**Background**

Mobility dealers ask us for a tracked all-terrain power wheelchair. Their customers are disabled adults who farm, hunt, fish or work in parks, where an ordinary power chair sinks or tips. We would build it ourselves and sell it through those dealers.

**Goals**

- Carry one rider of up to 136 kg over grass, mud, sand and snow.
- Climb, hold on and come down slopes of 18 degrees, with the rider kept level in both directions.
- Reach at least 4 km/h on level turf, and go 8 km on one charge.
- Turn round inside a circle of 1.8 m.
- Let the rider get on and off from the front, or from the side with help. The rider may stand on the footrest with full weight, with the seat level or tipped forward.
- Let a helper free the chair by hand and push it when the batteries are flat.
- Let the batteries come out without lifting the seat off or working on live terminals in the chair.

**Constraints**

- 300 chairs a year.
- Mass without rider: 181 kg.
- With the seat level, at most 1,500 mm long, to fit dealers' trailers. At most 1,150 mm wide, to pass 1,200 mm gates.
- Ground clearance between the tracks of at least 80 mm.
- Seat at least 450 mm wide, for outdoor clothing.
- 24 V system with 2,500 W of short-time drive power, charged from a 120 V, 15 A outlet.
- A handhold for the rider must stand 300 N pulled horizontally to the rear.
- It lives outdoors and is hosed down.
- Existing accessories on a 20 mm square stem must plug in behind the seat.

# The design

**What 18 degrees asks of each track**

The chair weighs about 181 kg. I size for 332 kg with the rider, so that 15 kg of gear can ride along. The slope pulls with 332 × 9.81 × sin 18° = 1,006 N. A nine-tooth sprocket on a track with 63.5 mm lug pitch has an effective radius of 9 × 63.5 / 2π = 91 mm. Each sprocket then needs 46 N m for the slope. With an assumed 15 N m for turf, that makes 61 N m.

**A sprocket above the mud**

A low track with its sprocket at the rear would be simpler. Its axis would lie 108 mm above the ground, and the gearbox reaches 86 mm below its output, or 45 mm turned over. That leaves 63 mm at best, under the 80 mm asked. I put the sprocket at the top of a triangle, 438 mm up, on A-frames of 20 × 3 mm square tube.

Below it, five axles a side carry pairs of wheels, and the track's lugs run between each pair. The front axle slides in slots, pushed by two M10 bolts. There are no springs, so the cushion, the tyres and the track do what softening there is.

**Two gearmotors, inside the tracks**

One motor with steering clutches would swing the chair about a stopped track. The far track's corner then sweeps a radius of √(908² + 485²) = 1,029 mm, a circle of over 2 m. Two motors can run the tracks in opposite directions, and the furthest point, the rear stability wheels, sweeps 747 mm.

Outside the tracks, the 82 mm wide gearboxes would make the chair about 1,160 mm wide. They go inside, with the motors lying fore and aft under the seat.

Each motor gives 0.063 N m/A through 24:1 at about 75%, so 61 N m takes 54 A. That is a short-time load, because 27 A, or 30 N m, is the continuous limit. In five minutes the armature takes up 54² × 0.065 × 300 = 57 kJ, or 57 K at 1,000 J/K, and about 64 K once the winding's rising resistance is counted. Past 100 K the controller folds the current back.

A spring-applied brake of 2.5 N m sits on each motor. The pair holds 2 × 2.5 × 24 / 0.091 = 1,320 N, against 1,006 N.

The gearbox hangs on the inner end of a 20 mm C45 shaft, and a torque arm reaches to a rubber bush on the chassis. A coupling would need two separately mounted units to be aligned. At the 130 N m peak the sprocket's key bears 13,000 / (44 × 2.5) = 118 MPa. The shaft's keyseated section sees about 290 MPa, which needs a test.

**Keeping the rider level**

The whole seat, with back, arms and footrest, tilts 20 degrees each way on two bronze-bushed pivots. I assume the rider's centre of gravity 45 mm behind and 353 mm above the pivot. The worst case is full recline while the chair points up 18 degrees: 1,334 N × 253 mm = 337 N m. A 4,500 N actuator on its shortest lever of 97 mm gives 436 N m, which leaves about 100 N m for the seat itself. The seat's own moment has yet to be summed.

A pivot under the seat's front edge would leave more room below the rider. But the same case would take 487 N m, and the reclined pan would sink 49 mm further, where only 20 mm remains above the motors.

Tipped fully forward, the footrest is 10 mm above flat ground, which suits getting on. It can't travel like that, so under way the seat goes only 8 degrees forward, with 95 mm under the footrest.

**A whole rider on the footrest**

With the seat level, 1,335 N on the middle of the foot plate loads the actuator with 1,335 × 508 / 110 = 6,200 N, of the 9,000 N that it holds. Its foot stands on a doubled chassis tube, 25 × 3 mm. Its two cheeks load that pair 16 mm either side of the middle. With free ends the pair alone would see 3,100 × 347 / (2 × 1,564) = 344 MPa, which in S355 leaves almost nothing for a hard step. So a 6 mm plate is welded under both, and runs on under the single tube to the track frames. That gives 3,100 × 347 / 4,636 = 232 MPa.

Above, the seat's front tube and a beam behind it share the push. The front tube takes 3,360 N, and alone it would see up to 349 MPa. A 25 × 6 mm bar is welded along its front, between the legs. That leaves 120 MPa at its middle with fixed ends and 232 MPa with free ones. The truth lies between, and a load test must show where.

**What 300 chairs a year allow**

The frames are sawn and bent tube and laser-cut plate, welded in fixtures and powder coated. This needs no dies of its own, and the pivot and hinge bores are reamed in line after welding.

Wheels are another matter: 22 a chair is 6,600 a year, enough for a mould. They are glass-filled PBT, which barely swells in water, with a bonded rubber tyre. The bearing seat is bored after the tyre has cured. Sprockets and guide discs are moulded in glass-filled nylon. The one switch housing per chair is printed in nylon.

Tracks, gearmotors, actuator, controller, joystick, charger and batteries are bought.

**Batteries and moving leads**

Two 12 V, 70 Ah sealed batteries stand side by side, low between the tracks, with a stop welded behind each. Each gets its two leads and a keyed plug on the bench, so no live terminal is touched in the chair. A 150 A breaker protects them, against 108 A on the slope.

The motor leads and the loom cross the tilt axis in free loops between the motors. Each arm's lead has its own loop at the hinge.

**Building and servicing it**

Axles and inner wheels go into the coated chassis first, then charger, actuator and sprocket shafts. The seat frame drops onto its pivots, and the gearmotors slide onto the shafts. Tracks go on from outside, followed by the outer wheels. Pan, cushions, back and arms follow, then the batteries, with the footrest last.

To change batteries, the footrest, two straps and two bars come off and the plugs are pulled. The batteries then slide out forward.

**Check against the brief**

- **Rider of 136 kg on soft ground:** to be tested. The tracks press on the ground with 3,257 / (2 × 165 × 406) = 0.024 N/mm², but their grip in mud, sand and snow is unproven.
- **Slope of 18 degrees:** torque, for climbs of five minutes from cold, and brake hold are met on paper. So is the torque for coming down, where each motor holds back with at most 46 × 0.75 / (24 × 0.063) = 23 A, under its 27 A. Stability is to be tested, with the rear wheels there to catch a backward tip. Uphill, with the seat 8 degrees forward, the rider's weight falls 43 mm behind the tracks' rear contact, so only the chair's own weight keeps the front down. That balance must be calculated before the test.
- **Rider level:** met downhill. Missed while driving uphill, where the 8 degree limit leaves the rider leaning back 10 degrees. The footrest must draw up as the seat tips, to allow 18 degrees under way; its travel, and a lock that bears a standing rider, have to be worked out.
- **Speed:** met, 4.8 km/h at 140 rpm.
- **Range:** to be tested. With 49 Ah usable and 26 A on turf I expect about 9 km, and less on soft ground.
- **Turning:** 1.5 m by geometry, to be tested on turf.
- **Getting on:** from the front it is missed while the chair rocks under a rider on the footrest, as below. From the side it is to be tested, since the track stands out 241 mm beyond the cushion.
- **Full weight on the footrest:** missed. With the seat level, the rider stands 320 mm ahead of where the track meets the ground and tips the chair with 1,335 × 0.320 = 427 N m. Its own weight holds against that with an estimated 390 N m, so it rocks forward onto its front wheels. They must sit lower, which will make turning harder and brings the track nearer to the A-frames; how low, and the frame to suit, have to be worked out. The front tube and the doubled chassis tube still need their load test.
- **Freeing by hand:** met, by a lever under each brake. Pushing is to be tested: level turf takes 2 × 15 / 0.091 = 330 N, and the gears' drag comes on top. One helper can't keep that up, so for one it is a miss: would the buyer accept two?
- **Battery removal:** met, but each battery weighs about 21 kg.
- **Mass:** narrowly missed. The pieces come to 180 kg and the cables to an estimated 1.3 kg, which makes 181.3 kg against 181 kg. Batteries of 100 Ah would weigh 60 kg and make it 199 kg; those of 70 Ah weigh 42 kg by proportion. Nothing is left for the footrest's travel and the lower front wheels, which have yet to be weighed, so weight must come off elsewhere; where has to be worked out.
- **Size:** met. Length is 1,334 mm of the 1,500 allowed, and width is 1,017 mm of 1,150, over the bolt heads.
- **Clearance:** met, 83 mm against 80.
- **Seat width:** met, 508 mm over the cushion and 496 mm between the arm pads, against 450.
- **Power and charging:** met by the ratings of the motors, 2 × 1,250 W for five minutes, and of the 120 V charger.
- **Handhold:** met on paper. A 300 N pull at mid-grip gives about 130 MPa in the plate under it and 99 MPa in one back post, where S355 yields at 355.
- **Hosing and dirt:** to be tested. Bearings, plugs and the tilt switch are sealed. The motors, brakes, actuator, joystick, USB outlet and controller are specified without a sealing grade so far, and each needs one before it is ordered.
- **Accessories:** met. The sockets have a 21 mm bore.

Three more points remain, and the second is an open hazard. Downhill the controller limits speed to 3.2 km/h from 5 degrees and 1.6 km/h from 12. If the supply fails on the move, the brakes bite at once and the chair rocks forward, by an estimated 15 degrees that is still to be tested. That can throw the rider, so the lower front wheels must stop this rocking too, with the rider held by the lap belt; this needs a test downhill. There is no separate emergency button: letting go of the stick stops the chair.

The model below doesn't have the lower front wheels and the footrest's travel yet. Both hold up its release, and so do the mass and the stop after a supply failure.

design.py (build123d, millimetres) builds the pieces and their assembly, and ends with product, the parts list, where each made piece names the folder of its shop programs. Its other words: bodies: what moves as one, the first standing still; joins: how the copies of a body hold; joints: a tree, each at 0 in the pose drawn; stops: copies that meet at the end of a range; loops: pins that close a linkage; couples: gears, screws, belts and cables; rolls: how it runs on the floor; cables: drawn only; order: each copy with the way it comes from, and how far; show: about six seconds of the product at work; along: threaded on before the wire is fixed; seat: steadied by a rider; carries: the load of its use; yearly: how many are made in a year; spec: the ratings, loads, sizes and flows of such a product; drives: what moves each axis; tools: tool points with their payload. Part 1 of 4:

FILE: design.py
"""Tracked all-terrain power wheelchair with a tilting seat. The front is -y, the rider's left is +x."""
import functools
from math import acos, atan2, ceil, cos, degrees, hypot, pi, radians, sin, tan

from build123d import *


SIDES = {"right": -1, "left": 1}
BOTH = (-1, 1)

# Stock: square tube (side, wall), bend radii and sheet
A_TUBE, SEAT_TUBE, CROSS_TUBE, BRIDGE_TUBE, BEAM_TUBE = (20, 3), (25, 2), (25, 3), (30, 3), (35, 3)
A_HALF, HALF, BEAM_HALF = A_TUBE[0] / 2, SEAT_TUBE[0] / 2, BEAM_TUBE[0] / 2
A_BEND, SEAT_BEND, ARM_BEND = 60, 75, 100
PLATE, SHEET, LEAD_IN = 6, 3, 0.5
PITCH, CLEAR, PILOT = {5: 0.8, 6: 1, 8: 1.25, 10: 1.5}, {5: 5.5, 6: 6.6, 8: 9, 10: 10.2}, 3.3  # metric threads, their clearance drills, and the pilot for ST4.2
TUBE_HOLE = 2 * HALF + 0.4  # laser-cut, for a 25 tube
SHOULDER_D, SHOULDER_BORE, SHOULDER_LENGTH, SHOULDER_PLAY = 11.97, 12.02, 40, 0.6  # ISO 7379 shoulder screw 12 x 40 in reamed holes
CLEVIS_HOLE = 12.2  # drilled before welding; its play takes up the 0.2 to which a jig pin holds two cheeks in line

# Tracks and wheels
TRACK_X, TRACK_WIDTH, BELT, CORD = 413, 165, 6, 2
LUGS, LUG_HEIGHT, LUG_ROOT, LUG_TIP, LUG_SPAN = 36, 21, 28, 12, (6, 52)
CLEAT_HEIGHT, CLEAT_ROOT, CLEAT_TIP, CLEAT_RAMP = 13, 7, 3, 18
WHEEL_R, WHEEL_U, RIM, HUB_FACE, WALL, WHEEL_RIBS = 81, 68, 11, 16, 4, 16
BEARING_BORE, BEARING_D, BEARING_W = 20, 42, 12  # 6004-2RS
BEARING_Z, BEARING_SEAT, CLIP_D, CLIP_GROOVE = 1, 41.91, 44.5, 1.85  # DIN 472 groove for 42
HUB_BACK, LIP_D, TYRE_R = -6, 36, 56.5
WEB, BEADS, BEAD_HALF = 4.5, ((60.5, 63.5), (70, 74.5)), 9  # the web's thickness, and the beads' radii and half width
ROAD_PITCH, ROAD_Z, IDLER_Y, IDLER_Z = 203, 100, 385, 136
AXLES = [(-IDLER_Y, IDLER_Z), (-ROAD_PITCH, ROAD_Z), (0, ROAD_Z), (ROAD_PITCH, ROAD_Z), (IDLER_Y, IDLER_Z)]
AXLE_D, AXLE_HOLE, AXLE_TAP, SPACER_TUBE, CAP_T = 19.98, 20.4, 28, (25, 2), 3  # g6 in the bearings
AXLE_LENGTH, SPACER_PLAY = 2 * (WHEEL_U + BEARING_Z + BEARING_W) - 2, 0.5
SLACK, STRETCH, TENSIONER_U, TENSIONER_LENGTH = 12, 8, 22, 60
TAIL_Y, TAIL_Z, TAIL_WIDER = 656, 195, 40  # the stability wheels end the 1334 overall length
INLET_AT, INLET_D, INLET_DEPTH, EARTH_AT = (420, 228), 26, 60, (490, 228)
TAIL_KEEL, TAIL_FLOOR_T, TAIL_FLOOR_UP, MAINS_D, MAINS_CLAMPS = [(209, 89), (387, 200), (570, 200)], 2, 5, 7, (65, 180)

# Track frames and chassis
FRAME_U = 50
LEG_U, RAIL_GAP = FRAME_U - A_HALF, 2 * (FRAME_U - PLATE)
SPACER_LENGTH = WHEEL_U + BEARING_Z - FRAME_U
A_FOOT_Y, A_FOOT_Z, A_KNEE_Z, A_SLOPE, APEX_Z, APEX_LENGTH = 348, 160, 210, 35, 400, 216
BLOCK = (20, 40)
BRACE_AT, SUPPORT_AT, REAR_TUBE_AT, TIE_LUG_AT = 262, 146, 71, 106  # up the slope from the knee
BRIDGE_AT, BRIDGE_HALF, BEAM_SPAN, EAR_SPAN = 220, TRACK_X - LEG_U + A_HALF, (54, 278), (200, 245)
CLEARANCE, CROSS_Y, CROSS_LENGTH = 89, 101.5, 2 * (TRACK_X + FRAME_U)
CROSS_Z, TRAY_Z = CLEARANCE + HALF, CLEARANCE + 2 * HALF
TRAY_X, TRAY_FRONT, TRAY_REAR, TRAY_LIP, TRAY_T = 234, -208, 135, 26, 2
FLOOR_Z = TRAY_Z + TRAY_T
HOOP_X, HOOP_Y = 222, -215
PANEL_X, PANEL_Y, PANEL_TOP, PANEL_FLANGE = 52, -203, 335, 30
USB_AT, USB_D, BREAKER_Z, BREAKER_BOLTS = (-22, 314), 29, 178, 76
BAR_HEIGHTS, BAR_SECTION = (129, 283), (6, 20)
FUSE_AT, BATTERY_STOP, RAM_FOOT_Y = (8, 258), (20, 120), (-25, 35)
BATTERY, BATTERY_X, BATTERY_Y, LID_T, POST_COVER = (168, 260, 209), 142, -70, 33, (-37, 87)
TERMINAL_D, TERMINAL_H, TERMINAL_TAP, PALM_T, LUG_REACH, LID_GRIP = 16, 12, 14, 2.5, 30, (35, 100)
BOOT, BOOT_WALL, BOOT_SEAT, BOOT_GRIP = (58, 80, 31), 3, 4, 2.4  # the boot is stretched 3% over its plinth
LEAD_D, LEAD_Z = 10, FLOOR_Z + BATTERY[2] + TERMINAL_H + 5  # 25 mm2
DOCK, DOCK_Y, DOCK_TOP, DOCK_SCREWS, POLE_PITCH = (24, 52, 50), -141, 315, (272, 288), 22  # the batteries' sockets
DOCK_X, DOCK_LAP, DOCK_EDGE, OUTLET_PITCH = PANEL_X - 2 * SHEET - DOCK[0] / 2, 17, 9, 12
CHARGER_Y, CHARGER_BOLTS, STRAP_Y = 45, 158, -75
LOOM_X, LOOM_Z, LOOM_D, CLAMP_T, CLAMP_TAB, CLAMP_WIDTH = -39, 306, 22, 1.5, 7, 15

# Track drive
DRIVE_Z, SPROCKET_R, SPROCKET_TEETH, SPROCKET_HALF = 438, 89, 9, 25
SHAFT_D, SHAFT_BORE, SHAFT_ENDS, KEY, KEY_DEPTH, KEYWAY_TOP = 19.98, 20.02, (-234, 86), 6, 3.5, 12.8  # DIN 6885 6 x 6
KEYWAY_WIDTH = KEY + 0.04
KEYSEATS = [(-197, 70), (-71, 22), (0, 50), (71, 22)]  # middle, length: gearbox, disc, sprocket, disc
HUB_HEX, HUB_HALF, HUB_GRIP, PILLOW_BOLTS, PILLOW_COLLAR = 32, 28, 24, 80, 18
DISC_U, DISC_HUB, DISC_RIBS = 71.5, (-13.5, 14.5), 8
COLLAR_D, COLLAR_LENGTH = 32, 14  # DIN 705 A 20
GEARBOX_X, GEARBOX_HALF, GEARBOX_FACE, RECESS_D, RECESS = 204, 34, 41, 52, 5
GEAR_ROOM, HOLLOW_D, END_WALL = 24, 35, 4
SHAFT_SEAT = TRACK_X + SHAFT_ENDS[0] - GEARBOX_X
GEARBOX_BOLTS = [(-20, -32), (26, -38), (72, -38)]
TORQUE_PIN_AT, TORQUE_EYE_D = 120, 22  # up the motor beam
BELL_FACE, BRUSH_AT, BRAKE_FACE, CORE_R, CORE_SPAN = 238, 259, 282, 28, (146, 238)
MOTOR_FACE, TIE_BOLTS, TIE_HEAD, TIE_LENGTH = 130, [(-26, -26), (26, 26)], 298, 180
GLAND_AT, GLAND_LENGTH = (-56, 160), 34
MOTOR_LEAD_D, MOTOR_LOOP, MOTOR_LOOP_BEND = 16, 160, 3.8  # the lead's free loop: its reach behind the gland, and its radius in diameters
LEVER_Z, LEVER_SWING = 295, 45
LAYSHAFT_AT, MOTOR_DROP, SPUR_RATIO, WORM_RATIO = (51, -11), 46, 3, 8

# Seat frame and tilt
SEAT_X, SEAT_Z, FRONT_Y, RAIL_TIP_Y = 284, 487, -158, -218
SEAT_TOP = SEAT_Z + HALF
KNEE_Y, LEG_SLOPE, LEG_LENGTH = -306, 55, 254
TILT_Y, TILT_Z, TILT, DRIVING_TILT = -15, SEAT_Z - 2 * HALF, 20, 8
EAR_NOSE, EAR_GUARD, EAR_SLOT, EAR_EYE, BLOCK_ROUND, THRUST_T = 15, 70, 25, 30, 12, 2.5
BUSH_BORE, BUSH_D, BUSH_SEAT, BUSH_FLANGE, BUSH_LENGTH, SLEEVE_D, SLEEVE_LENGTH = 14.08, 18.04, 18, (22, 2), 12, 14, 34.7
RAM_Y, RAM_FOOT_Z, RAM_EYE_Z, RAM_EYE, LUG_T = -125, 140, SEAT_Z, 23, 8
RAM_GAP, RAM_BEAM_Y, RAM_BEAM_WIDTH = SHOULDER_LENGTH - SHOULDER_PLAY - 2 * LUG_T, -86, 40
DAMPER_T, PAN_X, PAN_FRONT, PAN_EARS = 2, 246, -180, (52, 138)
PAN_BLEND, DRAIN_Y, DRAIN_D = 24, 225, 4
PAN_KICK_Y, PAN_KICK, KICK_ANGLE, KICK_CLIP = 115, 170, 22, 130
FRONT_BOLT_X, RAIL_SCREWS, RIVET_NUT_D, NUT_FLANGE = 143, (82, 170), 9, 1.6
PAN_SPACER, PAN_SPACER_HOLE, PAN_SPACER_LENGTH = (10, 1.5), 10.5, SEAT_TUBE[0] - SEAT_TUBE[1] + NUT_FLANGE
PAN_Z = SEAT_TOP + NUT_FLANGE
PAN_BOLTS, PAN_SCREWS = [(s * FRONT_BOLT_X, FRONT_Y) for s in BOTH], [(s * SEAT_X, y) for y in RAIL_SCREWS for s in BOTH]
MODULE_Y, MODULE_LENGTH, MODULE_WIDTH = 35, 140, 150
MODULE_BOLTS, SOCKET_Y = [(x, MODULE_Y + y) for x in (-52, 52) for y in (-55, 55)], MODULE_Y + MODULE_LENGTH / 2
POWER_PLUG, SIGNAL_PLUG, PLUG_NOSE, PLUG_BODY, PLUG_GRIP = (30, 18), (14, 8), 10, 24, 0.1
SUPPLY_PLUG, SUPPLY_NOSE = (44, 18), 20  # 200 A
POWER_SOCKETS, SIGNAL_SOCKETS = [(52 * k, -30) for k in (-1, 0, 1)], [(20 * k - 60, -9) for k in range(7)]
CUSHION_WIDTH, CUSHION_DEPTH, CUSHION_FRONT, HEM = 508, 483, -187, 18
CUSHION_ROWS = [(-200, 104, 63, 86), (-100, 118, 72, 89), (0, 114, 78, 81), (100, 123, 79, 79), (200, 107, 82, 82), (300, 106, 97, 97)]  # y; bolster, trough, pommel

# Back: h up the posts from the seat rails, t forward of them
BACK_Y, BACK_LEAN, POST_FOOT, HOOP_H, CROSSBAR_H, PUSH_H, PUSH_REACH = 252, 20, -32, 420, 150, 291, 138
SOCKET_X, SOCKET_LENGTH, CLIP_HEIGHTS, HINGE_H, GUSSET_H = 140, 32, (105, 250), 334, 70
SHELL_T, SHELL_LEAN, BRACKET_X, BRACKET_T, STUD_HEIGHTS, BACK_TRAVEL = 18, 4, 60, 4, (-205, -65), 20
SHELL_FLAT, SHELL_FACET, SHELL_WING, SHELL_FOLD, SHELL_RADIUS = 124, 58, 62, 27, 10
BACK_OUTLINE = [(150, -290), (156, -235), (228, -205), (228, 104), (155, 156), (141, 268)]
BACK_FRONT = [(0, 50), (90, 53), (135, 63), (165, 85), (195, 109), (240, 122)]

# Arms: x forward along the top tube from the middle of the back post, y up
ARM_RISE, ARM_Y, ARM_NOSE, ARM_HEEL, STRUT_X, ARM_TAIL = 3, -39, (578, -39), (498, -422.5), 109, 40
HINGE_BLOCK, HINGE_BLOCK_AT, CHEEK_T = (25, 50), (32, -2), 5
CHEEK_GAP, HINGE_BUSH_D = SHOULDER_LENGTH - SHOULDER_PLAY - 2 * CHEEK_T, 14
HINGE_D, LOCK_D, LOCK_HOLE, LOCK_DROP, POST_ANGLE = 20, 8, 8.1, 16, BACK_LEAN - ARM_RISE
LOCK_BOSS, LOCK_WIDTH, LOCK_RISE = (20, 25), 28, HINGE_H - LOCK_DROP - PUSH_H - HALF
HINGE_AT = tuple(Vector(HALF + HINGE_D / 2, 0).rotate(Axis.Z, POST_ANGLE))[:2]
LOCK_AT = tuple(Vector(-HALF - LOCK_BOSS[0] / 2, -LOCK_DROP).rotate(Axis.Z, POST_ANGLE))[:2]
STOP_EDGE = Vector(HINGE_BLOCK_AT) + Vector(HINGE_BLOCK[0], 0) - Vector(HINGE_AT)
ARM_SWING = round(POST_ANGLE + degrees(acos(-HINGE_D / 2 / STOP_EDGE.length) - atan2(STOP_EDGE.Y, STOP_EDGE.X)), 1)  # raised, the arm leans some 30 past its balance
PAD_X, PAD_WIDTHS, PAD_T, PAD_SCREWS, BOARD, PAD_STRAP_X = (168, 540), (56, 72), 38, (212, 313, 408), (190, 515, 40), 338
PANEL_T, PANEL_REAR, PANEL_BOTTOM, PANEL_SCREWS = 1.5, 152, -228, (235, 385)
LANYARD_X, STRUT_SCREW, NOSE_SCREW, ARM_CLIPS, CLIP_OFFSET = 120, 82, 164, (235, 430), HALF + 7.2
TIP_Y, TIP_T, TIP_ROOT = -44, 6, (495, 523.5)
STICK_AT, JOYSTICK_BOLTS, TIP_CLIP = (563, 12), [(x, y) for x in (548, 570) for y in (-21, 21)], (559, 8)
BOX_X, BOX_WIDTH, BOX_HEIGHT, HANDLE_X, ROCKER_X = (572, 650), 34, 47, 592, 624
BOX_BOLTS, BOX_FLANGE, HANDLE_PLATE_END = [(x, y) for x in (580, 610) for y in (-23, 23)], (60, 3), 620
HANDLE_D, HANDLE_LENGTH, HANDLE_TAP, LEAD_X, GROMMET_D, BOX_WALL = 22, 157, 20, 610, 9, 2.5
ROCKER_HOLE, ROCKER_DEPTH, ROCKER_SWING = (19, 13), 18, 10
POCKET, POCKET_TOP, POCKET_DEPTH, FABRIC = [(168, -270), (478, -270), (484, -92), (204, -92)], -82, 28, 1

# Footrest: measured along the legs from their ends
PIN_D, PIN_HOLE, LEG_PINS, HOLE_PITCH, HANGER_ENDS, FOOT_TILT = 8, 8.5, (-95, -19), 38, (-135, 125), 13
FOOT_OUTLINE, FOOT_LIP, FOOT_T, BUMPER, BUMPER_Y = [(270, 70), (270, -15), (200, -80)], 30, 2.5, (32, 8), 24
CALF_WIDTH, CALF_T, BUCKLE_X, BAIL_Z, BAIL_SWING, CLIP_Z, PIN_LENGTH = 50, 2, -164, 3, 100, -39, 45
CALF_TAIL, BUCKLE_BAR = 46, 4


def frame(origin, z_dir, x_dir=None):
    return Plane(origin, x_dir=x_dir, z_dir=z_dir).location


def side_on(x, y=0, z=0):
    """A flat piece drawn as seen from the side, with its underside at x."""
    return frame((x, y, z), (1, 0, 0), (0, 1, 0))


def outward(s, x, y, z):
    """A round piece whose axis points along s * x."""
    return frame((x, y, z), (s, 0, 0), (0, 1, 0))


def on_slope(along, below=0):
    """(y, z) on a rear A-frame leg, so far up from its knee and below its middle."""
    a = radians(A_SLOPE)
    return A_FOOT_Y - along * cos(a) - below * sin(a), A_KNEE_Z + along * sin(a) - below * cos(a)


def from_pivot(run, rise, angle):
    """(y, z) so far behind and above the seat's pivot, turned about it; a positive angle tips the seat forward."""
    return tuple(Vector(TILT_Y, TILT_Z) + Vector(run, rise).rotate(Axis.Z, angle))[:2]


def spot(place, *point):
    return tuple((place * Pos(*point)).position)


BACK = Pos(0, BACK_Y, SEAT_TOP) * Rot(90 - BACK_LEAN, 0, 0)
SHELL = BACK * Pos(0, HOOP_H, SHELL_T) * Rot(-SHELL_LEAN, 0, 0)
ARM = {s: frame(spot(BACK, s * SEAT_X, HINGE_H, 0), (-1, 0, 0), (0, -cos(radians(ARM_RISE)), sin(radians(ARM_RISE)))) for s in BOTH}
ON_ARM = {s: ARM[s] * Rot(-90, 0, 0) for s in BOTH}  # z up, y to the rider's left
LEG_DOWN = Vector(0, -cos(radians(LEG_SLOPE)), -sin(radians(LEG_SLOPE)))
LEG_UP = Vector(0, LEG_DOWN.Z, -LEG_DOWN.Y)
LEGS = frame(Vector(0, KNEE_Y, SEAT_Z) + LEG_DOWN * LEG_LENGTH, LEG_UP, LEG_DOWN)
FOOT = Pos(spot(LEGS, HANGER_ENDS[1], 0, 0)) * Rot(-FOOT_TILT, 0, 0)
REAR_TUBE = on_slope(REAR_TUBE_AT, A_HALF + HALF)
TORQUE_PIN = on_slope(TORQUE_PIN_AT, A_HALF - BEAM_HALF)
RAM_TRAVEL = [way * ceil(2 * abs((Vector(from_pivot(RAM_Y - TILT_Y, RAM_EYE_Z - TILT_Z, -way * TILT)) - Vector(RAM_Y, RAM_FOOT_Z)).length - RAM_EYE_Z + RAM_FOOT_Z)) / 2 for way in BOTH]


# Tubes, sheet and outlines

def tube_section(side, wall):
    with BuildSketch() as section:
        RectangleRounded(side, side, 1.5 * wall)
        RectangleRounded(side - 2 * wall, side - 2 * wall, 0.5 * wall, mode=Mode.SUBTRACT)
    return section.sketch


def straight(tube, start, end):
    """Square tube along x."""
    with BuildPart() as part:
        extrude(Plane.YZ.offset(start) * tube_section(*tube), end - start)
    return part.part


def bent(tube, corners, radius):
    """Square tube bent at the given corners; its section is lined up with the plane of its first bend."""
    with BuildPart() as part:
        with BuildLine() as path:
            FilletPolyline(*corners, radius=radius)
        heading = Vector(corners[1]) - Vector(corners[0])
        across = heading.cross(Vector(corners[2]) - Vector(corners[1]))
        sweep(Plane(corners[0], x_dir=across, z_dir=heading) * tube_section(*tube), path.wire())
    return part.part


def outline(corners, radii=0):
    """A polygon with one corner radius, or one for each corner."""
    radii = radii if isinstance(radii, (list, tuple)) else [radii] * len(corners)
    with BuildSketch() as shape:
        turning = sum(a[0] * b[1] - a[1] * b[0] for a, b in zip(corners, corners[1:] + corners[:1]))
        Polygon(*(corners if turning > 0 else corners[::-1]), align=None)
        for corner, radius in zip(corners, radii):
            if radius:
                fillet(shape.vertices().sort_by_distance((*corner, 0))[0], radius)
    return shape.sketch


def mirrored(half):
    """Corners of an outline that is symmetric about y, from those on its +x side."""
    return [*half, *[(-x, y) for x, y in reversed(half)]]


def flat(sketch, thickness):
    with BuildPart() as part:
        extrude(sketch, thickness, dir=(0, 0, 1))
    return part.part


def turned(profile, radii=0):
    """A solid of revolution about z from its (r, z) corners."""
    with BuildPart() as part:
        revolve(Plane.XZ * outline(profile, radii), Axis.Z)
    return part.part


def ring(inner, outer, start, end):
    return turned([(inner / 2, start), (outer / 2, start), (outer / 2, end), (inner / 2, end)])


def drill_through(points, d, way=(0, 0, 1), length=60):
    """Holes through both walls of a tube, in the piece being built."""
    with Locations(*[frame(p, way) for p in points]):
        Cylinder(d / 2, length, mode=Mode.SUBTRACT)


def k_factor(radius, t):
    return 0.38 if radius <= t else 0.43 if radius <= 3 * t else 0.5


def allowance(angle, radius, t):
    return radians(abs(angle)) * (radius + k_factor(radius, t) * t)


def folded(blank, t, bends):
    """Folds a blank. A bend is (from, to, angle, radius): it begins at that line, and its flange lies to the right; outer bends come first."""
    part = flat(blank, t)
    for a, b, angle, radius in bends:
        along, used = Vector(b) - Vector(a), allowance(angle, radius, t)
        base = Plane(a, x_dir=along.cross(Vector(0, 0, 1)), z_dir=(0, 0, 1))
        beyond = lambda start: Solid.make_box(600, along.length + 0.02, 600, Plane(base.from_local_coords((start, -0.01, -300)), base.x_dir, base.z_dir))
        axis = Axis(Vector(a) + Vector(0, 0, t + radius if angle > 0 else -radius), along * (-1 if angle > 0 else 1))
        edge = Face(Wire.make_polygon([Vector(a), Vector(b), Vector(b) + (0, 0, t), Vector(a) + (0, 0, t)]))
        flange = (part & beyond(used)).translate(base.x_dir * -used).rotate(axis, abs(angle))
        part = part.cut(beyond(0)).fuse(Solid.revolve(edge, abs(angle), axis), flange)
    with BuildPart() as piece:
        add(part)
    return piece.part


def lead_ins(d, start, end):
    """Chamfers both mouths of a bore along z, in the piece being built."""
    for z, way in ((start, 1), (end, -1)):
        add(turned([(0, z), (d / 2 + LEAD_IN, z), (d / 2 - LEAD_IN, z + 2 * way * LEAD_IN), (0, z + 2 * way * LEAD_IN)]), mode=Mode.SUBTRACT)


def keyed_bore(d):
    with BuildSketch() as bore:
        Circle(d / 2)
        Rectangle(KEYWAY_TOP, KEYWAY_WIDTH, align=(Align.MIN, Align.CENTER))
    return bore.sketch


# Chassis weldment

def make_rail_plate():
    """Carries the five axles; the front one slides in a slot."""
    with BuildSketch() as plate:
        add(outline([(-422, 108), (-250, 72), (250, 72), (412, 108), (412, A_FOOT_Z), (325, A_FOOT_Z), (265, 126), (-265, 126), (-325, A_FOOT_Z), (-422, A_FOOT_Z)],
                    [20, 100, 100, 20, 20, 10, 30, 30, 10, 20]))
        with Locations(*AXLES[1:]):
            Circle(AXLE_HOLE / 2, mode=Mode.SUBTRACT)
        with Locations((-IDLER_Y + (SLACK - STRETCH) / 2, IDLER_Z)):
            SlotCenterToCenter(SLACK + STRETCH, AXLE_HOLE, mode=Mode.SUBTRACT)
        with Locations(*[(s * CROSS_Y, CROSS_Z) for s in BOTH]):
            RectangleRounded(TUBE_HOLE, TUBE_HOLE, 3, mode=Mode.SUBTRACT)
    return flat(plate.sketch, PLATE)


def make_leg_block():
    """Ties the rail plates together under the legs"""
    with BuildPart() as block:
        Box(RAIL_GAP, *BLOCK, align=(Align.CENTER, Align.CENTER, Align.MAX))
    return block.part


def make_tensioner_block():
    with BuildPart() as block:
        add(make_leg_block())
        drill_through([(s * TENSIONER_U, 0, IDLER_Z - A_FOOT_Z) for s in BOTH], 10, (0, 1, 0))  # M10
    return block.part


A_MITRE = (APEX_Z - A_HALF - A_KNEE_Z) / sin(radians(A_SLOPE))
A_LEG = [(A_FOOT_Y, A_FOOT_Z, 0), (A_FOOT_Y, A_KNEE_Z, 0), (*on_slope(A_MITRE + 15), 0)]


def make_frame_leg():
    with BuildPart() as leg:
        add(bent(A_TUBE, A_LEG, A_BEND))
        split(bisect_by=Plane((0, APEX_Z - A_HALF, 0), z_dir=(0, -1, 0)))
    return leg.part


def make_apex_bar():
    """Solid, and tapped M8 for the pillow block"""
    with BuildPart() as bar:
        Box(APEX_LENGTH, 2 * A_HALF, 2 * A_HALF)
        with GridLocations(PILLOW_BOLTS, 0, 2, 1):
            Hole(4)
    return bar.part


def make_leg_brace():
    return straight(A_TUBE, A_HALF - LEG_U, LEG_U - A_HALF)


def make_cross_support():
    return straight(CROSS_TUBE, -FRAME_U, FRAME_U)


def make_cross_tube():
    return straight(CROSS_TUBE, -CROSS_LENGTH / 2, CROSS_LENGTH / 2)


def make_side_plate():
    with BuildSketch() as plate:
        add(outline(mirrored([(165, 236), (199, 263), (181, 284), (199, 308), (157, 337)]), [4, 4, 8, 4, 4, 4, 4, 8, 4, 4]))
        for s in BOTH:
            add(outline([(s * y, z) for y, z in [(146, 244), (160, 247), (180, 264), (168, 284), (177, 306), (146, 328)]], [3, 3, 3, 8, 3, 3]), mode=Mode.SUBTRACT)
    return flat(plate.sketch, SHEET)


def make_tie_lug():
    with BuildSketch() as lug:
        add(outline([(-26, 0), (-12, -16), (12, -16), (26, 0)], [0, 12, 12, 0]))
        with Locations((0, -7.5)):
            Circle(3.5, mode=Mode.SUBTRACT)
    return flat(lug.sketch, SHEET)


TRAY_HOOP = [(-HOOP_X, -CROSS_Y - HALF, 0), (-HOOP_X, HOOP_Y, 0), (HOOP_X, HOOP_Y, 0), (HOOP_X, -CROSS_Y - HALF, 0)]


def make_tray_hoop():
    return bent(SEAT_TUBE, TRAY_HOOP, SEAT_BEND)


def make_tray_beam():
    """Doubles the front cross tube under the actuator's foot"""
    return straight(CROSS_TUBE, HALF - HOOP_X, HOOP_X - HALF)


def make_belly_plate():
    """Under the doubled cross tube; it runs on under the single one to the rail plates"""
    beam, front, rear = -CROSS_Y - 3 * HALF, -CROSS_Y - HALF, HALF - CROSS_Y
    side, end = HOOP_X + HALF, TRACK_X - FRAME_U
    return flat(outline(mirrored([(side, beam), (side + 2 * HALF, front), (end, front), (end, rear)])), PLATE)


def with_lips(corners, edges, height, t, radius):
    """A floor whose corners run anticlockwise, with upturned lips on the listed edges: its blank and bends."""
    bends = []
    with BuildSketch() as blank:
        add(outline(corners))
        for k in edges:
            a, b = Vector(corners[k]), Vector(corners[(k + 1) % len(corners)])
            along = (b - a).normalized()
            a, b, out = a + along * t / 2, b - along * t / 2, along.cross(Vector(0, 0, 1)) * (allowance(90, radius, t) + height - radius - t)
            add(outline([(p.X, p.Y) for p in (a, a + out, b + out, b)], [0, 2, 2, 0]))
            bends.append(((a.X, a.Y), (b.X, b.Y), 90, radius))
    return blank.sketch, t, bends


def battery_tray_flat():
    """Open at the front, where the lower battery bar is its lip."""
    x, front, rear = TRAY_X - 2 * TRAY_T, TRAY_FRONT, TRAY_REAR - 2 * TRAY_T
    floor, t, bends = with_lips([(-x, front), (x, front), (x, rear), (-x, rear)], (1, 3, 2), TRAY_LIP, TRAY_T, TRAY_T)
    with BuildSketch() as blank:
        add(floor)
        with Locations(*[(0, CHARGER_Y + s * CHARGER_BOLTS / 2 - 3 * (s > 0)) for s in BOTH]):
            Circle(2.75, mode=Mode.SUBTRACT)
        with Locations(*[(s * BATTERY_X, y) for s in BOTH for y in (-160, 0)]):
            Circle(10, mode=Mode.SUBTRACT)  # drains
        with Locations(*[(s * floor.bounding_box().max.X, RAM_Y) for s in BOTH]):
            Circle(12, mode=Mode.SUBTRACT)  # lets a driver through to the clevis bolt and its nut
        with Locations(*[(s * (RAM_GAP + LUG_T) / 2, RAM_Y + sum(RAM_FOOT_Y) / 2) for s in BOTH]):
            Rectangle(LUG_T + 0.4, RAM_FOOT_Y[1] - RAM_FOOT_Y[0] + 0.4, mode=Mode.SUBTRACT)  # the actuator's clevis stands on the tubes below
    return blank.sketch, t, bends


def make_battery_tray():
    return folded(*battery_tray_flat())


def centre_panel_flat():
    """Drawn from behind; y is the height."""
    x, lip = PANEL_X - 2 * SHEET, allowance(90, SHEET, SHEET) + PANEL_FLANGE - 2 * SHEET
    top = PANEL_TOP - 42
    with BuildSketch() as blank:
        add(outline(mirrored([(x + lip, FLOOR_Z), (x + lip, top), (x, top), (x, PANEL_TOP)]), [0, 6, 0, 10, 10, 0, 6, 0]))
        with Locations((-USB_AT[0], USB_AT[1])):
            Circle(USB_D / 2 + 0.2, mode=Mode.SUBTRACT)
        with Locations((0, BREAKER_Z)):
            RectangleRounded(50, 24, 5, mode=Mode.SUBTRACT)  # for the breaker's studs
            with GridLocations(BREAKER_BOLTS, 0, 2, 1):
                Circle(CLEAR[6] / 2, mode=Mode.SUBTRACT)
        with Locations(*[(s * BREAKER_BOLTS / 2, z) for z in BAR_HEIGHTS for s in BOTH]):
            Circle(RIVET_NUT_D / 2, mode=Mode.SUBTRACT)  # for the battery bars
        with Locations((-FUSE_AT[0], FUSE_AT[1])):
            Circle(CLEAR[5] / 2, mode=Mode.SUBTRACT)  # for the fuse holder
    return blank.sketch, SHEET, [((x, FLOOR_Z), (x, top), 90, SHEET), ((-x, top), (-x, FLOOR_Z), 90, SHEET)]


def make_centre_panel():
    return folded(*centre_panel_flat())


BAR_LENGTH = 2 * BATTERY_X + BATTERY[0]


def make_battery_bar():
    """With both bars unscrewed and their plugs pulled, the batteries slide straight out to the front, leads and all."""
    with BuildPart() as bar:
        Box(BAR_LENGTH, *BAR_SECTION)
        drill_through([(s * BREAKER_BOLTS / 2, 0, 0) for s in BOTH], CLEAR[6], (0, 1, 0))
    return bar.part


def make_battery_stop():
    """Keeps a battery from sliding into the charger, or to the rear"""
    with BuildPart() as stop:
        Box(BATTERY_STOP[1] - BATTERY_STOP[0], *BAR_SECTION)
    return stop.part


def make_socket_ear():
    """Lapped inside a flange of the centre panel; it carries one battery's socket"""
    front, rear, low, high = PANEL_Y + PANEL_FLANGE - DOCK_LAP, DOCK_Y + DOCK_EDGE, DOCK_SCREWS[0] - DOCK_EDGE, DOCK_SCREWS[1] + DOCK_EDGE
    with BuildSketch() as ear:
        add(outline([(front, low), (rear, low), (rear, high), (front, high)], 3))
        with Locations(*[(DOCK_Y, z) for z in DOCK_SCREWS]):
            Circle(CLEAR[5] / 2, mode=Mode.SUBTRACT)
    return flat(ear.sketch, SHEET)


CLAMP_REACH = {d: d / 2 + CLAMP_T + CLAMP_TAB for d in (LOOM_D, MAINS_D)}
LOOM_SCREW_X, LOOM_SEAT = LOOM_X + CLAMP_REACH[LOOM_D], LOOM_Z - LOOM_D / 2 - CLAMP_T


def loom_post_flat():
    """Stands on the tray beside the charger; its folded top carries the loom's clamp"""
    upright, root = LOOM_SEAT - FLOOR_Z - 2 * SHEET, 2 * SHEET - PANEL_X - 1
    screw = upright + allowance(90, SHEET, SHEET) + LOOM_SCREW_X - root
    with BuildSketch() as blank:
        add(outline(mirrored([(15, 0), (15, screw + 8)]), [0, 4, 4, 0]))
        with Locations((0, screw)):
            Circle(CLEAR[5] / 2, mode=Mode.SUBTRACT)
    return blank.sketch, SHEET, [((15, upright), (-15, upright), 90, SHEET)]


def make_loom_post():
    return folded(*loom_post_flat())


def make_bridge_tube():
    """Ties the two inner legs together behind the batteries; the loom is clamped under it"""
    with BuildPart() as bridge:
        add(straight(BRIDGE_TUBE, -BRIDGE_HALF, BRIDGE_HALF))
        drill_through([(LOOM_SCREW_X, 0, 0)], CLEAR[5])
    return bridge.part


def make_motor_beam():
    """Lies on the rear cross tube and the bridge; carries the seat pivot and the pin of the gearmotor's torque arm"""
    with BuildPart() as beam:
        add(straight(BEAM_TUBE, *BEAM_SPAN))
        drill_through([(TORQUE_PIN_AT, 0, 0)], CLEAR[10], (0, 1, 0))
    return beam.part


def mitred(tube, start, end, angle):
    """Square tube along x, whose far end moves out by tan(angle) x z."""
    with BuildPart() as part:
        add(straight(tube, start, end + tube[0]))
        split(bisect_by=Plane((end, 0, 0), z_dir=(-1, 0, tan(radians(angle)))))
    return part.part


def make_pivot_ear():
    """One cheek of the seat pivot, and its finger guard: within its arc it covers the rail at every tilt, 5 beside it,
    and beyond that it stays 27 under the reclined rail. The drive shaft goes in by its slot, and turns free in the eye at the slot's end"""
    foot, heel = EAR_SPAN
    with BuildSketch() as ear:
        add(outline([from_pivot(run, way * EAR_NOSE, way * TILT) for run, way in ((0, 1), (2 * EAR_GUARD, 1), (2 * EAR_GUARD, -1), (0, -1))]))
        with Locations((TILT_Y, TILT_Z)):
            Circle(EAR_GUARD, mode=Mode.INTERSECT)
            Circle(EAR_NOSE)
        fillet(ear.vertices().sort_by(Axis.Y)[-1], 4)
        add(outline([from_pivot(20, -EAR_NOSE, -TILT), from_pivot(157, -EAR_NOSE, -TILT), on_slope(foot, -20), on_slope(foot, 5), on_slope(heel, 5), (100, 350), (0, 412)], [0, 20, 5, 5, 20, 40, 5]))
        with Locations((-EAR_GUARD / 2, DRIVE_Z)):
            SlotCenterToCenter(EAR_GUARD, EAR_SLOT, mode=Mode.SUBTRACT)
        with Locations((0, DRIVE_Z)):
            Circle(EAR_EYE / 2, mode=Mode.SUBTRACT)
        with Locations((TILT_Y, TILT_Z)):
            Circle(CLEAR[10] / 2, mode=Mode.SUBTRACT)
    return flat(ear.sketch, PLATE)


def make_tail_plate():
    """Props the bridge and holds the stability wheels' axle"""
    foot, seat = CROSS_Y + HALF, [on_slope(BRIDGE_AT + run, A_HALF + BRIDGE_TUBE[0]) for run in (-24, 8)]
    with BuildSketch() as plate:
        add(outline([(foot, CLEARANCE), *TAIL_KEEL, (TAIL_Y + 24, TAIL_Z - 32), (TAIL_Y + 24, TAIL_Z + 20), (570, 250), (230, 266),
                     *seat, (seat[1][0], TRAY_Z - 1), (foot, TRAY_Z - 1)], [0, 30, 60, 60, 17, 22, 100, 40, 10, 0, 3, 0]))
        add(outline([(168, 112), (275, 160), (168, 268)], 12), mode=Mode.SUBTRACT)
        with Locations((TAIL_Y, TAIL_Z)):
            Circle(AXLE_HOLE / 2, mode=Mode.SUBTRACT)
        with Locations(INLET_AT):
            Circle(INLET_D / 2 + 0.2, mode=Mode.SUBTRACT)
        with Locations(EARTH_AT):
            Circle(CLEAR[6] / 2, mode=Mode.SUBTRACT)  # the earth screw's seat is masked from the coat
        with Locations(REAR_TUBE):
            RectangleRounded(TUBE_HOLE, TUBE_HOLE, 3, rotation=-A_SLOPE, mode=Mode.SUBTRACT)
    return flat(plate.sketch, PLATE)


KEEL_SLOPE = Vector(TAIL_KEEL[1]) - Vector(TAIL_KEEL[0])
KEEL_ANGLE, TAIL_GAP = degrees(atan2(KEEL_SLOPE.Y, KEEL_SLOPE.X)), RAIL_GAP + 2 * TAIL_WIDER
KEEL_SETBACKS = [r * tan(radians(KEEL_ANGLE / 2)) for r in (2 * TAIL_FLOOR_T, TAIL_FLOOR_T)]


def tail_floor_flat():
    """Welded between the tail plates: makes a channel of them, and shields the mains lead from below. y runs up its slope"""
    t, half, (outer, inner) = TAIL_FLOOR_T, TAIL_GAP / 2, KEEL_SETBACKS
    used, top = allowance(KEEL_ANGLE, t, t), KEEL_SLOPE.length - inner
    front, rear = 2 * outer - used - (TAIL_KEEL[0][0] - CROSS_Y - HALF), top + used + TAIL_KEEL[2][0] - TAIL_KEEL[1][0] - inner
    with BuildSketch() as blank:
        add(outline(mirrored([(half, front), (half, rear)])))
        with Locations((0, front)):
            SlotOverall(44, 24, rotation=90, mode=Mode.SUBTRACT)  # for a socket on the charger's nut
        with Locations((0, front / 2)):
            with GridLocations(half, 0, 2, 1):
                SlotOverall(50, 8, rotation=90, mode=Mode.SUBTRACT)  # drains
        with Locations(*[(CLAMP_REACH[MAINS_D], run) for run in MAINS_CLAMPS]):
            Circle(CLEAR[5] / 2, mode=Mode.SUBTRACT)
    return blank.sketch, t, [((-half, outer), (half, outer), KEEL_ANGLE, t), ((half, top), (-half, top), -KEEL_ANGLE, t)]


def make_tail_floor():
    return folded(*tail_floor_flat())


def make_ram_foot():
    """One cheek of the actuator's lower clevis; the pair is welded in on a jig pin"""
    with BuildSketch() as lug:
        (front, rear), sole, floor = RAM_FOOT_Y, TRAY_Z - RAM_FOOT_Z, FLOOR_Z - RAM_FOOT_Z
        add(outline([(front, floor), (front, sole), (rear, sole), (rear, floor), (12, 15), (-14, 15)], [0, 0, 0, 0, 12, 12]))
        Circle(CLEVIS_HOLE / 2, mode=Mode.SUBTRACT)
    return flat(lug.sketch, LUG_T)


# Running gear

def crowned(r, half, corner):
    """A rim's tread from back to front, with draft to both sides of the parting."""
    return [(r - 0.3, -half), (r, 0), (r - 0.3, half)], [0, 0, corner]


def ribs(count, profile, root, back):
    """Radial ribs within an (r, z) profile, which thin toward the side that is cored."""
    with BuildPart() as star:
        reach, top = max(r for r, _ in profile), max(z for _, z in profile)
        with BuildSketch(Plane.YZ):
            add(outline(mirrored([(root / 2 - (top - back) * tan(radians(0.8)), back), (root / 2, top)])))
        blade = extrude(amount=reach, mode=Mode.PRIVATE)
        with PolarLocations(0, count):
            add(blade)
        add(turned(profile), mode=Mode.INTERSECT)
    return star.part


def beads():
    """The rim of a wheel's web, from back to front, as (r, z) corners and their radii. Its two beads key the tyre, and spread the lugs' side thrust round the web"""
    front = [corner for inner, outer in BEADS for corner in ((inner, WEB / 2), (inner + 0.1, BEAD_HALF), (outer - 0.1, BEAD_HALF), (outer, WEB / 2))][:-1]
    corners = [(r, -z) for r, z in front] + [(BEADS[-1][1], 0)] + front[::-1]
    return corners, [1 if z else 0 for _, z in corners]


@functools.cache
def make_wheel():
    """Hub and web, of a plastic that doesn't swell in water; the bearing is pressed in from the back, against the lip. The hub's back is cored and ribbed"""
    seat, lip = BEARING_SEAT / 2, BEARING_Z + BEARING_W
    face = [(39.5, WEB / 2), (36.5, HUB_FACE), (LIP_D / 2 + 0.1, HUB_FACE), (LIP_D / 2, lip), (seat, lip), (seat, HUB_BACK + 0.8), (seat + 0.8, HUB_BACK)]
    back = [(seat + WALL - 0.2, HUB_BACK), (seat + WALL + 0.1, HUB_FACE - WALL), (33.2, HUB_FACE - WALL), (36.2, -WEB / 2)]
    rim, rounds = beads()
    with BuildPart() as wheel:
        add(turned(rim + face + back, rounds + [5, 5, 0, 0, 0, 0, 0] + [0, 1, 1.5, 3]))
        add(ribs(WHEEL_RIBS, [(23, HUB_BACK + 1), (34, HUB_BACK + 1), (39.5, -2), (37.5, 0), (34.5, HUB_FACE - 2), (23, HUB_FACE - 2)], 2.8, HUB_BACK))
        add(ring(seat, CLIP_D, BEARING_Z - CLIP_GROOVE, BEARING_Z), mode=Mode.SUBTRACT)
    return wheel.part


def wheel_moulding():
    """The wheel as it goes into the tyre's mould, with stock on its bearing seat."""
    seat, lip = BEARING_SEAT / 2, BEARING_Z + BEARING_W
    with BuildPart() as moulding:
        add(make_wheel())
        add(turned([(seat - 0.3, HUB_BACK), (seat + 2, HUB_BACK), (seat + 2, lip), (LIP_D / 2, lip), (LIP_D / 2, lip - 0.3), (seat - 0.5, lip - 0.3)]))
    return moulding.part


def make_tyre():
    """Solid rubber, moulded round the wheel's beads."""
    flank = [(TYRE_R, WEB / 2), (TYRE_R, 4), (TYRE_R + 2.5, RIM), (WHEEL_R, RIM)]
    rim, rounds = beads()
    return turned(rim + flank + [(r, -z) for r, z in reversed(flank)], rounds + [0, 0, 2, 3, 3, 2, 0, 0])


def tapped_bar(d, start, end, thread, depths):
    """Round bar along z with chamfered ends and a tapped hole in each end that has a depth."""
    with BuildPart() as bar:
        with Locations((0, 0, start)):
            Cylinder(d / 2, end - start, align=(Align.CENTER, Align.CENTER, Align.MIN))
        chamfer(bar.edges().filter_by(GeomType.CIRCLE), 1)
        core = (thread - PITCH[thread]) / 2
        for z, way, depth in zip((start, end), (1, -1), depths):
            if depth:
                drilled = depth + 6
                hole = [(0, 0), (thread / 2, 0), (thread / 2, depth), (core, depth), (core, drilled), (0, drilled + core * tan(radians(31)))]
                add(turned([(r, z + way * k) for r, k in hole]), mode=Mode.SUBTRACT)
    return bar.part


TAIL_AXLE_LENGTH = AXLE_LENGTH + 2 * TAIL_WIDER


def make_axle():
    """2 shorter than the stack that its bolts clamp"""
    return tapped_bar(AXLE_D, -AXLE_LENGTH / 2, AXLE_LENGTH / 2, 10, (AXLE_TAP, AXLE_TAP))


def make_tail_axle():
    return tapped_bar(AXLE_D, -TAIL_AXLE_LENGTH / 2, TAIL_AXLE_LENGTH / 2, 10, (AXLE_TAP, AXLE_TAP))


def spacer(length):
    return ring(SPACER_TUBE[0] - 2 * SPACER_TUBE[1], SPACER_TUBE[0], 0, length)


def make_wheel_spacer():
    return spacer(SPACER_LENGTH)


def make_rail_spacer():
    """Slips in between the welded plates; the axle bolts draw them onto it"""
    return spacer(RAIL_GAP - SPACER_PLAY)


def make_tail_spacer():
    return spacer(TAIL_GAP - SPACER_PLAY)


TRACK_WHEELS = [(0, DRIVE_Z, SPROCKET_R)] + [(y, z, WHEEL_R) for y, z in AXLES if y]


def track_loop(offset):
    """The closed line round sprocket and wheels, so far outside them; it begins on top of the sprocket."""
    normals = []
    for (y0, z0, r0), (y1, z1, r1) in zip(TRACK_WHEELS, TRACK_WHEELS[1:] + TRACK_WHEELS[:1]):
        span = hypot(y1 - y0, z1 - z0)
        normals.append(atan2(z1 - z0, y1 - y0) - atan2((span ** 2 - (r0 - r1) ** 2) ** 0.5, r0 - r1))
    on = lambda k, a: Vector(TRACK_WHEELS[k][0], TRACK_WHEELS[k][1]) + Vector(cos(a), sin(a)) * (TRACK_WHEELS[k][2] + offset)
    arc = lambda k, a, b: Edge.make_three_point_arc(on(k, a), on(k, a + (b - a) % (2 * pi) / 2), on(k, b))
    edges, start = [], pi / 2
    for k, a in enumerate(normals):
        edges += [arc(k, start, a), Edge.make_line(on(k, a), on((k + 1) % len(normals), a))]
        start = a
    return edges + [arc(0, start, pi / 2)]


def track_stations(count, shift=0):
    """Evenly spaced places on the track's inner face: x along it, z outward."""
    edges = track_loop(CORD)
    pitch, places = sum(e.length for e in edges) / count, []
    for k in range(count):
        run = (k + shift) * pitch
        for edge in edges:
            if run <= edge.length:
                break
            run -= edge.length
        ahead = edge.tangent_at(run / edge.length)
        out = ahead.cross(Vector(0, 0, 1))
        places.append(frame(edge.position_at(run / edge.length) - out * CORD, out, ahead))
    return places


def frustum(base, top, z0, z1):
    """From one rectangle (length, y0, y1) to another."""
    return Solid.make_loft([Wire.make_polygon([(-n / 2, a, z), (n / 2, a, z), (n / 2, b, z), (-n / 2, b, z)]) for (n, a, b), z in ((base, z0), (top, z1))], ruled=True)


def make_track():
    """Corded rubber belt with two rows of drive lugs; every second gap between cleats is closed at one edge."""
    edge, (near, far), tip = TRACK_WIDTH / 2, LUG_SPAN, BELT + CLEAT_HEIGHT
    lugs = [frustum((LUG_ROOT, s * near, s * far), (LUG_TIP, s * (near + 4), s * (far - 5)), 1.5, -LUG_HEIGHT) for s in BOTH]
    cleat = frustum((CLEAT_ROOT, 1 - edge, edge - 1), (CLEAT_TIP, CLEAT_RAMP - edge, edge - CLEAT_RAMP), BELT - 1, tip)
    dams = [frustum((31, s * (edge - 2), s * (edge - CLEAT_RAMP - 4)), (33, s * (edge - CLEAT_RAMP), s * (edge - CLEAT_RAMP - 3)), BELT - 3, tip - 2) for s in BOTH]
    with BuildPart() as track:
        extrude(Face(Wire(track_loop(BELT)), [Wire(track_loop(0))]), edge, both=True)
        add([lug.moved(place) for place in track_stations(LUGS) for lug in lugs])
        add([cleat.moved(place) for place in track_stations(2 * LUGS)])
        add([dams[k % 2].moved(place) for k, place in enumerate(track_stations(LUGS, 0.25))])
    return track.part


# Track drive

def sprocket_outline(inset=0):
    """Nine teeth; the gaps take the track's lugs. One gap lies on +x."""
    corners = []
    for k in range(SPROCKET_TEETH):
        turn = 360 / SPROCKET_TEETH * k
        for r, angle in ((SPROCKET_R, -10.8), (SPROCKET_R - LUG_HEIGHT - 2, -6.6), (SPROCKET_R - LUG_HEIGHT - 2, 6.6), (SPROCKET_R, 10.8), (SPROCKET_R, 20)):
            corners.append((r * cos(radians(turn + angle)), r * sin(radians(turn + angle))))
    return Face(Wire.make_polygon(corners).offset_2d(-inset, kind=Kind.INTERSECTION) if inset else Wire.make_polygon(corners))

def drafted(section, z0, z1, draft):
    """A wall from z0 to z1; section(d) is its outline when set in by d."""
    return Solid.make_loft([section(d).outer_wire().moved(Pos(0, 0, z)) for z, d in ((z0, 0), (z1, abs(z1 - z0) * tan(radians(draft))))], ruled=True)


def hexagon(across):
    return Face(Wire.make_polygon([(across / 2 / cos(pi / 6) * cos(k * pi / 3), across / 2 / cos(pi / 6) * sin(k * pi / 3)) for k in range(6)]))


@functools.cache
def make_sprocket():
    """Toothed rim, middle web and ribs, moulded over a hexagon hub"""
    with BuildPart() as sprocket:
        for s in BOTH:
            add(drafted(sprocket_outline, 0, s * SPROCKET_HALF, 1))
        for s in BOTH:
            add(drafted(lambda d: sprocket_outline(WALL + 0.5 + d), s * SPROCKET_HALF, s * WALL / 2, 1), mode=Mode.SUBTRACT)
            add(drafted(lambda d: hexagon(HUB_HEX + 2 * WALL + 1 - 2 * d), 0, s * HUB_GRIP, 1))
            with PolarLocations(0, SPROCKET_TEETH):
                add(drafted(lambda d: Face.make_rect(46, 3 - 2 * d).moved(Pos(41, 0)), 0, s * (SPROCKET_HALF - 4), 1))
        extrude(hexagon(HUB_HEX), SPROCKET_HALF, both=True, mode=Mode.SUBTRACT)
    return sprocket.part


def sprocket_hub_blank():
    with BuildPart() as blank:
        extrude(hexagon(HUB_HEX), HUB_HALF, both=True)
        end = HUB_HEX / 2 - 1
        add(turned([(0, -HUB_HALF), (end, -HUB_HALF), (end + 4, 4 - HUB_HALF), (end + 4, HUB_HALF - 4), (end, HUB_HALF), (0, HUB_HALF)]), mode=Mode.INTERSECT)
    return blank.part


def make_sprocket_hub():
    with BuildPart() as hub:
        add(sprocket_hub_blank())
        extrude(keyed_bore(SHAFT_BORE), HUB_HALF, both=True, mode=Mode.SUBTRACT)
        lead_ins(SHAFT_BORE, -HUB_HALF, HUB_HALF)
    return hub.part


@functools.cache
def make_guide_disc():
    """Carries the track's edge beside the sprocket. Its back is cored and ribbed"""
    heel, top = DISC_HUB
    tread, tread_radii = crowned(SPROCKET_R, RIM, 3)
    face = [(66, RIM), (64, 2), (25, 2), (23, top), (0, top), (0, heel)]
    back = [(14.8, heel), (15.2, top - WALL), (19.6, top - WALL), (21.6, 2 - WALL), (67.2, 2 - WALL), (69.2, RIM - WALL), (SPROCKET_R - WALL - 0.3, RIM - WALL), (SPROCKET_R - WALL + 0.1, -RIM)]
    with BuildPart() as disc:
        add(turned(tread + face + back, tread_radii + [2, 1.5, 1, 2, 0, 0] + [0, 1, 1, 2, 3, 1, 1, 0]))
        add(ribs(DISC_RIBS, [(13.5, 1 - RIM), (87, 1 - RIM), (87, RIM - 2), (68, RIM - 2), (65.5, 0), (23, 0), (21.5, top - 2), (13.5, top - 2)], 2.8, -RIM))
        add(mirror(ribs(DISC_RIBS, [(22, -top + 2), (24, -top + 2), (32, -6), (52, -1.5), (22, -1.5)], 2.8, -top), Plane.XY, mode=Mode.PRIVATE))
        extrude(keyed_bore(SHAFT_BORE), top, both=True, mode=Mode.SUBTRACT)
        lead_ins(SHAFT_BORE, heel, top)
    return disc.part


def keyseat(middle, length):
    """Cuts the seat of a round-ended key on +x, in the shaft being built."""
    with BuildSketch(Plane.YZ.offset(10 - KEY_DEPTH)) as seat:
        with Locations((0, middle)):
            SlotOverall(length, KEY, rotation=90)
    extrude(seat.sketch, KEY, mode=Mode.SUBTRACT)


def make_drive_shaft():
    """Runs in the two pillow blocks only, and carries the gearmotor on its inner end. The outer bolt's washer seats on it, not on the plastic disc."""
    with BuildPart() as shaft:
        add(tapped_bar(SHAFT_D, *SHAFT_ENDS, 10, (AXLE_TAP, AXLE_TAP)))
        for seat in KEYSEATS:
            keyseat(*seat)
    return shaft.part


def make_torque_arm():
    """Drawn about the sprocket's axis; bolted to the gearbox, it reaches over the bridge to a rubber bush on the motor beam"""
    eye = Vector(TORQUE_PIN) - Vector(0, DRIVE_Z)
    with BuildSketch() as arm:
        add(outline([(-33, -20), (-33, -45), (62, -58), (160, -89), (eye.X - 11, eye.Y - 10), (eye.X + 11, eye.Y + 10), (180, -60), (80, -20)], [10, 10, 100, 40, 0, 0, 70, 60]))
        with Locations(eye):
            Circle(TORQUE_EYE_D)
            Circle(TORQUE_EYE_D / 2, mode=Mode.SUBTRACT)
        with Locations(*GEARBOX_BOLTS):
            Circle(CLEAR[8] / 2, mode=Mode.SUBTRACT)
    return flat(arm.sketch, PLATE)


# Seat frame

FRONT_TUBE = [spot(LEGS, 0, -SEAT_X, 0), (-SEAT_X, KNEE_Y, SEAT_Z), (-SEAT_X, FRONT_Y, SEAT_Z), (SEAT_X, FRONT_Y, SEAT_Z), (SEAT_X, KNEE_Y, SEAT_Z), spot(LEGS, 0, SEAT_X, 0)]
LEG_HOLES = [spot(LEGS, along, s * SEAT_X, 0) for s in BOTH for along in LEG_PINS]


def make_front_tube():
    """One tube gives the seat's front edge and both legs."""
    with BuildPart() as tube:
        add(bent(SEAT_TUBE, FRONT_TUBE, SEAT_BEND))
        drill_through(LEG_HOLES, PIN_HOLE, LEG_UP)
        drill_through([(*at, SEAT_Z) for at in PAN_BOLTS], CLEAR[6])
        drill_through([(*at, SEAT_TOP) for at in PAN_BOLTS], PAN_SPACER_HOLE, length=10)
    return tube.part


def make_front_bar():
    """Stiffens the front tube between its bends, for a rider who stands on the footrest"""
    with BuildPart() as bar:
        Box(2 * (SEAT_X - SEAT_BEND) - 18, PLATE, 2 * HALF)
    return bar.part


def make_pan_spacer():
    """Stands on the front tube's lower wall and carries the pan, so that the bolt doesn't crush the tube"""
    d, wall = PAN_SPACER
    return ring(d - 2 * wall, d, 0, PAN_SPACER_LENGTH)


RAIL_END_Y = BACK_Y - HALF * tan(radians(BACK_LEAN)) - HALF / cos(radians(BACK_LEAN))
COPE_AT, COPE_R = (FRONT_Y - SEAT_BEND, SEAT_BEND), SEAT_BEND + HALF


def make_left_rail():
    """Along x from front to back: mitred to the back post, and coped to the front tube's corner. The cope runs out in the outer wall, so the bend shuts the bore
    and the seam goes all round. Its thicker wall carries the tilt's moment"""
    with BuildPart() as rail:
        add(mitred(CROSS_TUBE, RAIL_TIP_Y, RAIL_END_Y, BACK_LEAN))
        with Locations(COPE_AT):
            Cylinder(COPE_R, 60, mode=Mode.SUBTRACT)
        drill_through([(y, 0, HALF) for y in RAIL_SCREWS], RIVET_NUT_D, length=10)
        drill_through([(DRAIN_Y, 0, -HALF)], DRAIN_D, length=10)  # vent and drain
    return rail.part


def make_right_rail():
    with BuildPart() as rail:
        add(mirror(make_left_rail(), Plane.XZ, mode=Mode.PRIVATE))
    return rail.part


def make_pivot_block():
    """Under the rail, and round below so that it turns clear of the drive shaft; reamed for two bushes after welding"""
    with BuildPart() as block:
        extrude(outline(mirrored([(HALF, -HALF), (HALF, HALF)]), [BLOCK_ROUND, 0, 0, BLOCK_ROUND]), HALF, both=True)
        Hole(BUSH_SEAT / 2)
        lead_ins(BUSH_SEAT, -HALF, HALF)
    return block.part


BUSH = [(BUSH_BORE / 2, BUSH_FLANGE[1] - LEAD_IN), (BUSH_BORE / 2 + LEAD_IN, BUSH_FLANGE[1]), (BUSH_FLANGE[0] / 2, BUSH_FLANGE[1]), (BUSH_FLANGE[0] / 2, 0), (BUSH_D / 2, 0),
        (BUSH_D / 2, LEAD_IN - BUSH_LENGTH), (BUSH_D / 2 - LEAD_IN, -BUSH_LENGTH), (BUSH_BORE / 2, -BUSH_LENGTH)]
SLEEVE = [(CLEAR[10] / 2, 0), (SLEEVE_D / 2 - LEAD_IN, 0), (SLEEVE_D / 2, LEAD_IN), (SLEEVE_D / 2, SLEEVE_LENGTH - LEAD_IN),
          (SLEEVE_D / 2 - LEAD_IN, SLEEVE_LENGTH), (CLEAR[10] / 2, SLEEVE_LENGTH)]


def make_pivot_bush():
    return turned(BUSH)


def make_pivot_sleeve():
    return turned(SLEEVE)


def make_ram_beam():
    """Between the rails; shares the actuator's force with the front tube"""
    side, wall = CROSS_TUBE
    with BuildPart() as beam:
        with BuildSketch(Plane.YZ):
            RectangleRounded(RAM_BEAM_WIDTH, side, 1.5 * wall)
            RectangleRounded(RAM_BEAM_WIDTH - 2 * wall, side - 2 * wall, 0.5 * wall, mode=Mode.SUBTRACT)
        extrude(amount=SEAT_X - HALF, both=True)
    return beam.part


def make_ram_lug():
    """One cheek of the actuator's upper clevis, from the front tube to the beam; the pair is welded in on a jig pin"""
    front, rear = FRONT_Y + HALF - RAM_Y, RAM_BEAM_Y - RAM_BEAM_WIDTH / 2 - RAM_Y
    with BuildSketch() as lug:
        add(outline([(front, -HALF), (rear, -HALF), (rear, HALF - 1), (front, HALF - 1)]))
        Circle(CLEVIS_HOLE / 2, mode=Mode.SUBTRACT)
    return flat(lug.sketch, LUG_T)


BACK_HOOP = [(-SEAT_X, POST_FOOT, 0), (-SEAT_X, HOOP_H, 0), (SEAT_X, HOOP_H, 0), (SEAT_X, POST_FOOT, 0)]
PUSH_HOOP = [(-SEAT_X, HALF, 0), (-SEAT_X, PUSH_REACH, 0), (SEAT_X, PUSH_REACH, 0), (SEAT_X, HALF, 0)]


def make_back_hoop():
    return bent(SEAT_TUBE, BACK_HOOP, SEAT_BEND)


def make_post_gusset():
    """In the corner of rail and back post, drawn from that corner."""
    with BuildSketch() as gusset:
        top = GUSSET_H * tan(radians(BACK_LEAN))
        add(outline([(0, 0), (top, GUSSET_H), (top - 15, GUSSET_H), (top - 32, GUSSET_H - 10), (-36, 0)], [0, 0, 6, 10, 0]))
    return flat(gusset.sketch, PLATE)


def make_hinge_boss():
    """Its flat foot is welded all round on the front of a back post; reamed for two bushes after welding."""
    with BuildPart() as boss:
        with BuildSketch():
            Circle(HINGE_D / 2)
            Rectangle(HINGE_D, HINGE_D / 2, align=(Align.CENTER, Align.MIN))
        extrude(amount=HALF, both=True)
        Hole(HINGE_BUSH_D / 2)
        lead_ins(HINGE_BUSH_D, -HALF, HALF)
    return boss.part


def make_lock_boss():
    """Solid, in the corner of back post and push hoop; the arm's pin passes through it, 48 from the hinge"""
    with BuildPart() as boss:
        with Locations((0, -LOCK_RISE)):
            Box(*LOCK_BOSS, LOCK_WIDTH, align=(Align.CENTER, Align.MIN, Align.CENTER))
        Hole(LOCK_HOLE / 2)
    return boss.part


def make_push_hoop():
    return bent(SEAT_TUBE, PUSH_HOOP, SEAT_BEND)


def make_crossbar():
    return straight(SEAT_TUBE, HALF - SEAT_X, SEAT_X - HALF)


def make_accessory_socket():
    """Takes a 20 square stem."""
    return straight(SEAT_TUBE, -SOCKET_LENGTH / 2, SOCKET_LENGTH / 2)


def back_bracket_flat():
    """A slotted strap whose feet lie on the crossbar and under the hoop; drawn from behind"""
    t, lean = BRACKET_T, radians(SHELL_LEAN)
    radius, turns = 5, (90 + SHELL_LEAN, 90 - SHELL_LEAN)
    low, high = [(h - HOOP_H) / cos(lean) + way * (radius + t) * tan(radians(turn / 2)) for h, way, turn in zip((CROSSBAR_H + HALF, HOOP_H - HALF), (1, -1), turns)]
    with BuildSketch() as blank:
        add(outline(mirrored([(15, low - allowance(turns[0], radius, t) - 30), (15, high + allowance(turns[1], radius, t) + 18)]), 3))
        with Locations(*[(0, h) for h in STUD_HEIGHTS]):
            SlotCenterToCenter(2 * BACK_TRAVEL, CLEAR[6], rotation=90, mode=Mode.SUBTRACT)
    return blank.sketch, t, [((-15, low), (15, low), turns[0], radius), ((15, high), (-15, high), turns[1], radius)]


def make_back_bracket():
    return folded(*back_bracket_flat())


def seat_pan_flat():
    """Its rear is folded up, and stays 20 clear of motors and brakes at full tilt. The fold runs on through both ears, so it is a beam that ends on the rails,
    behind the pivots' guards: the rider sitting well back stresses it to 100 MPa"""
    (first, last), ear, rear = PAN_EARS, SEAT_X + HALF, PAN_KICK_Y + PAN_KICK
    half = [(PAN_X, PAN_FRONT), (PAN_X, first), (ear, first), (ear, last), (PAN_X, last), (PAN_X, rear)]
    with BuildSketch() as blank:
        add(outline(mirrored(half), (corners := [40, PAN_BLEND, 6, 6, PAN_BLEND, 40]) + corners[::-1]))
        with Locations(*PAN_BOLTS, *PAN_SCREWS[:2]):
            Circle(3.5, mode=Mode.SUBTRACT)
        with Locations(*MODULE_BOLTS):
            Circle(2.75, mode=Mode.SUBTRACT)
    return blank.sketch, SHEET, [((ear, PAN_KICK_Y), (-ear, PAN_KICK_Y), KICK_ANGLE, SHEET)]
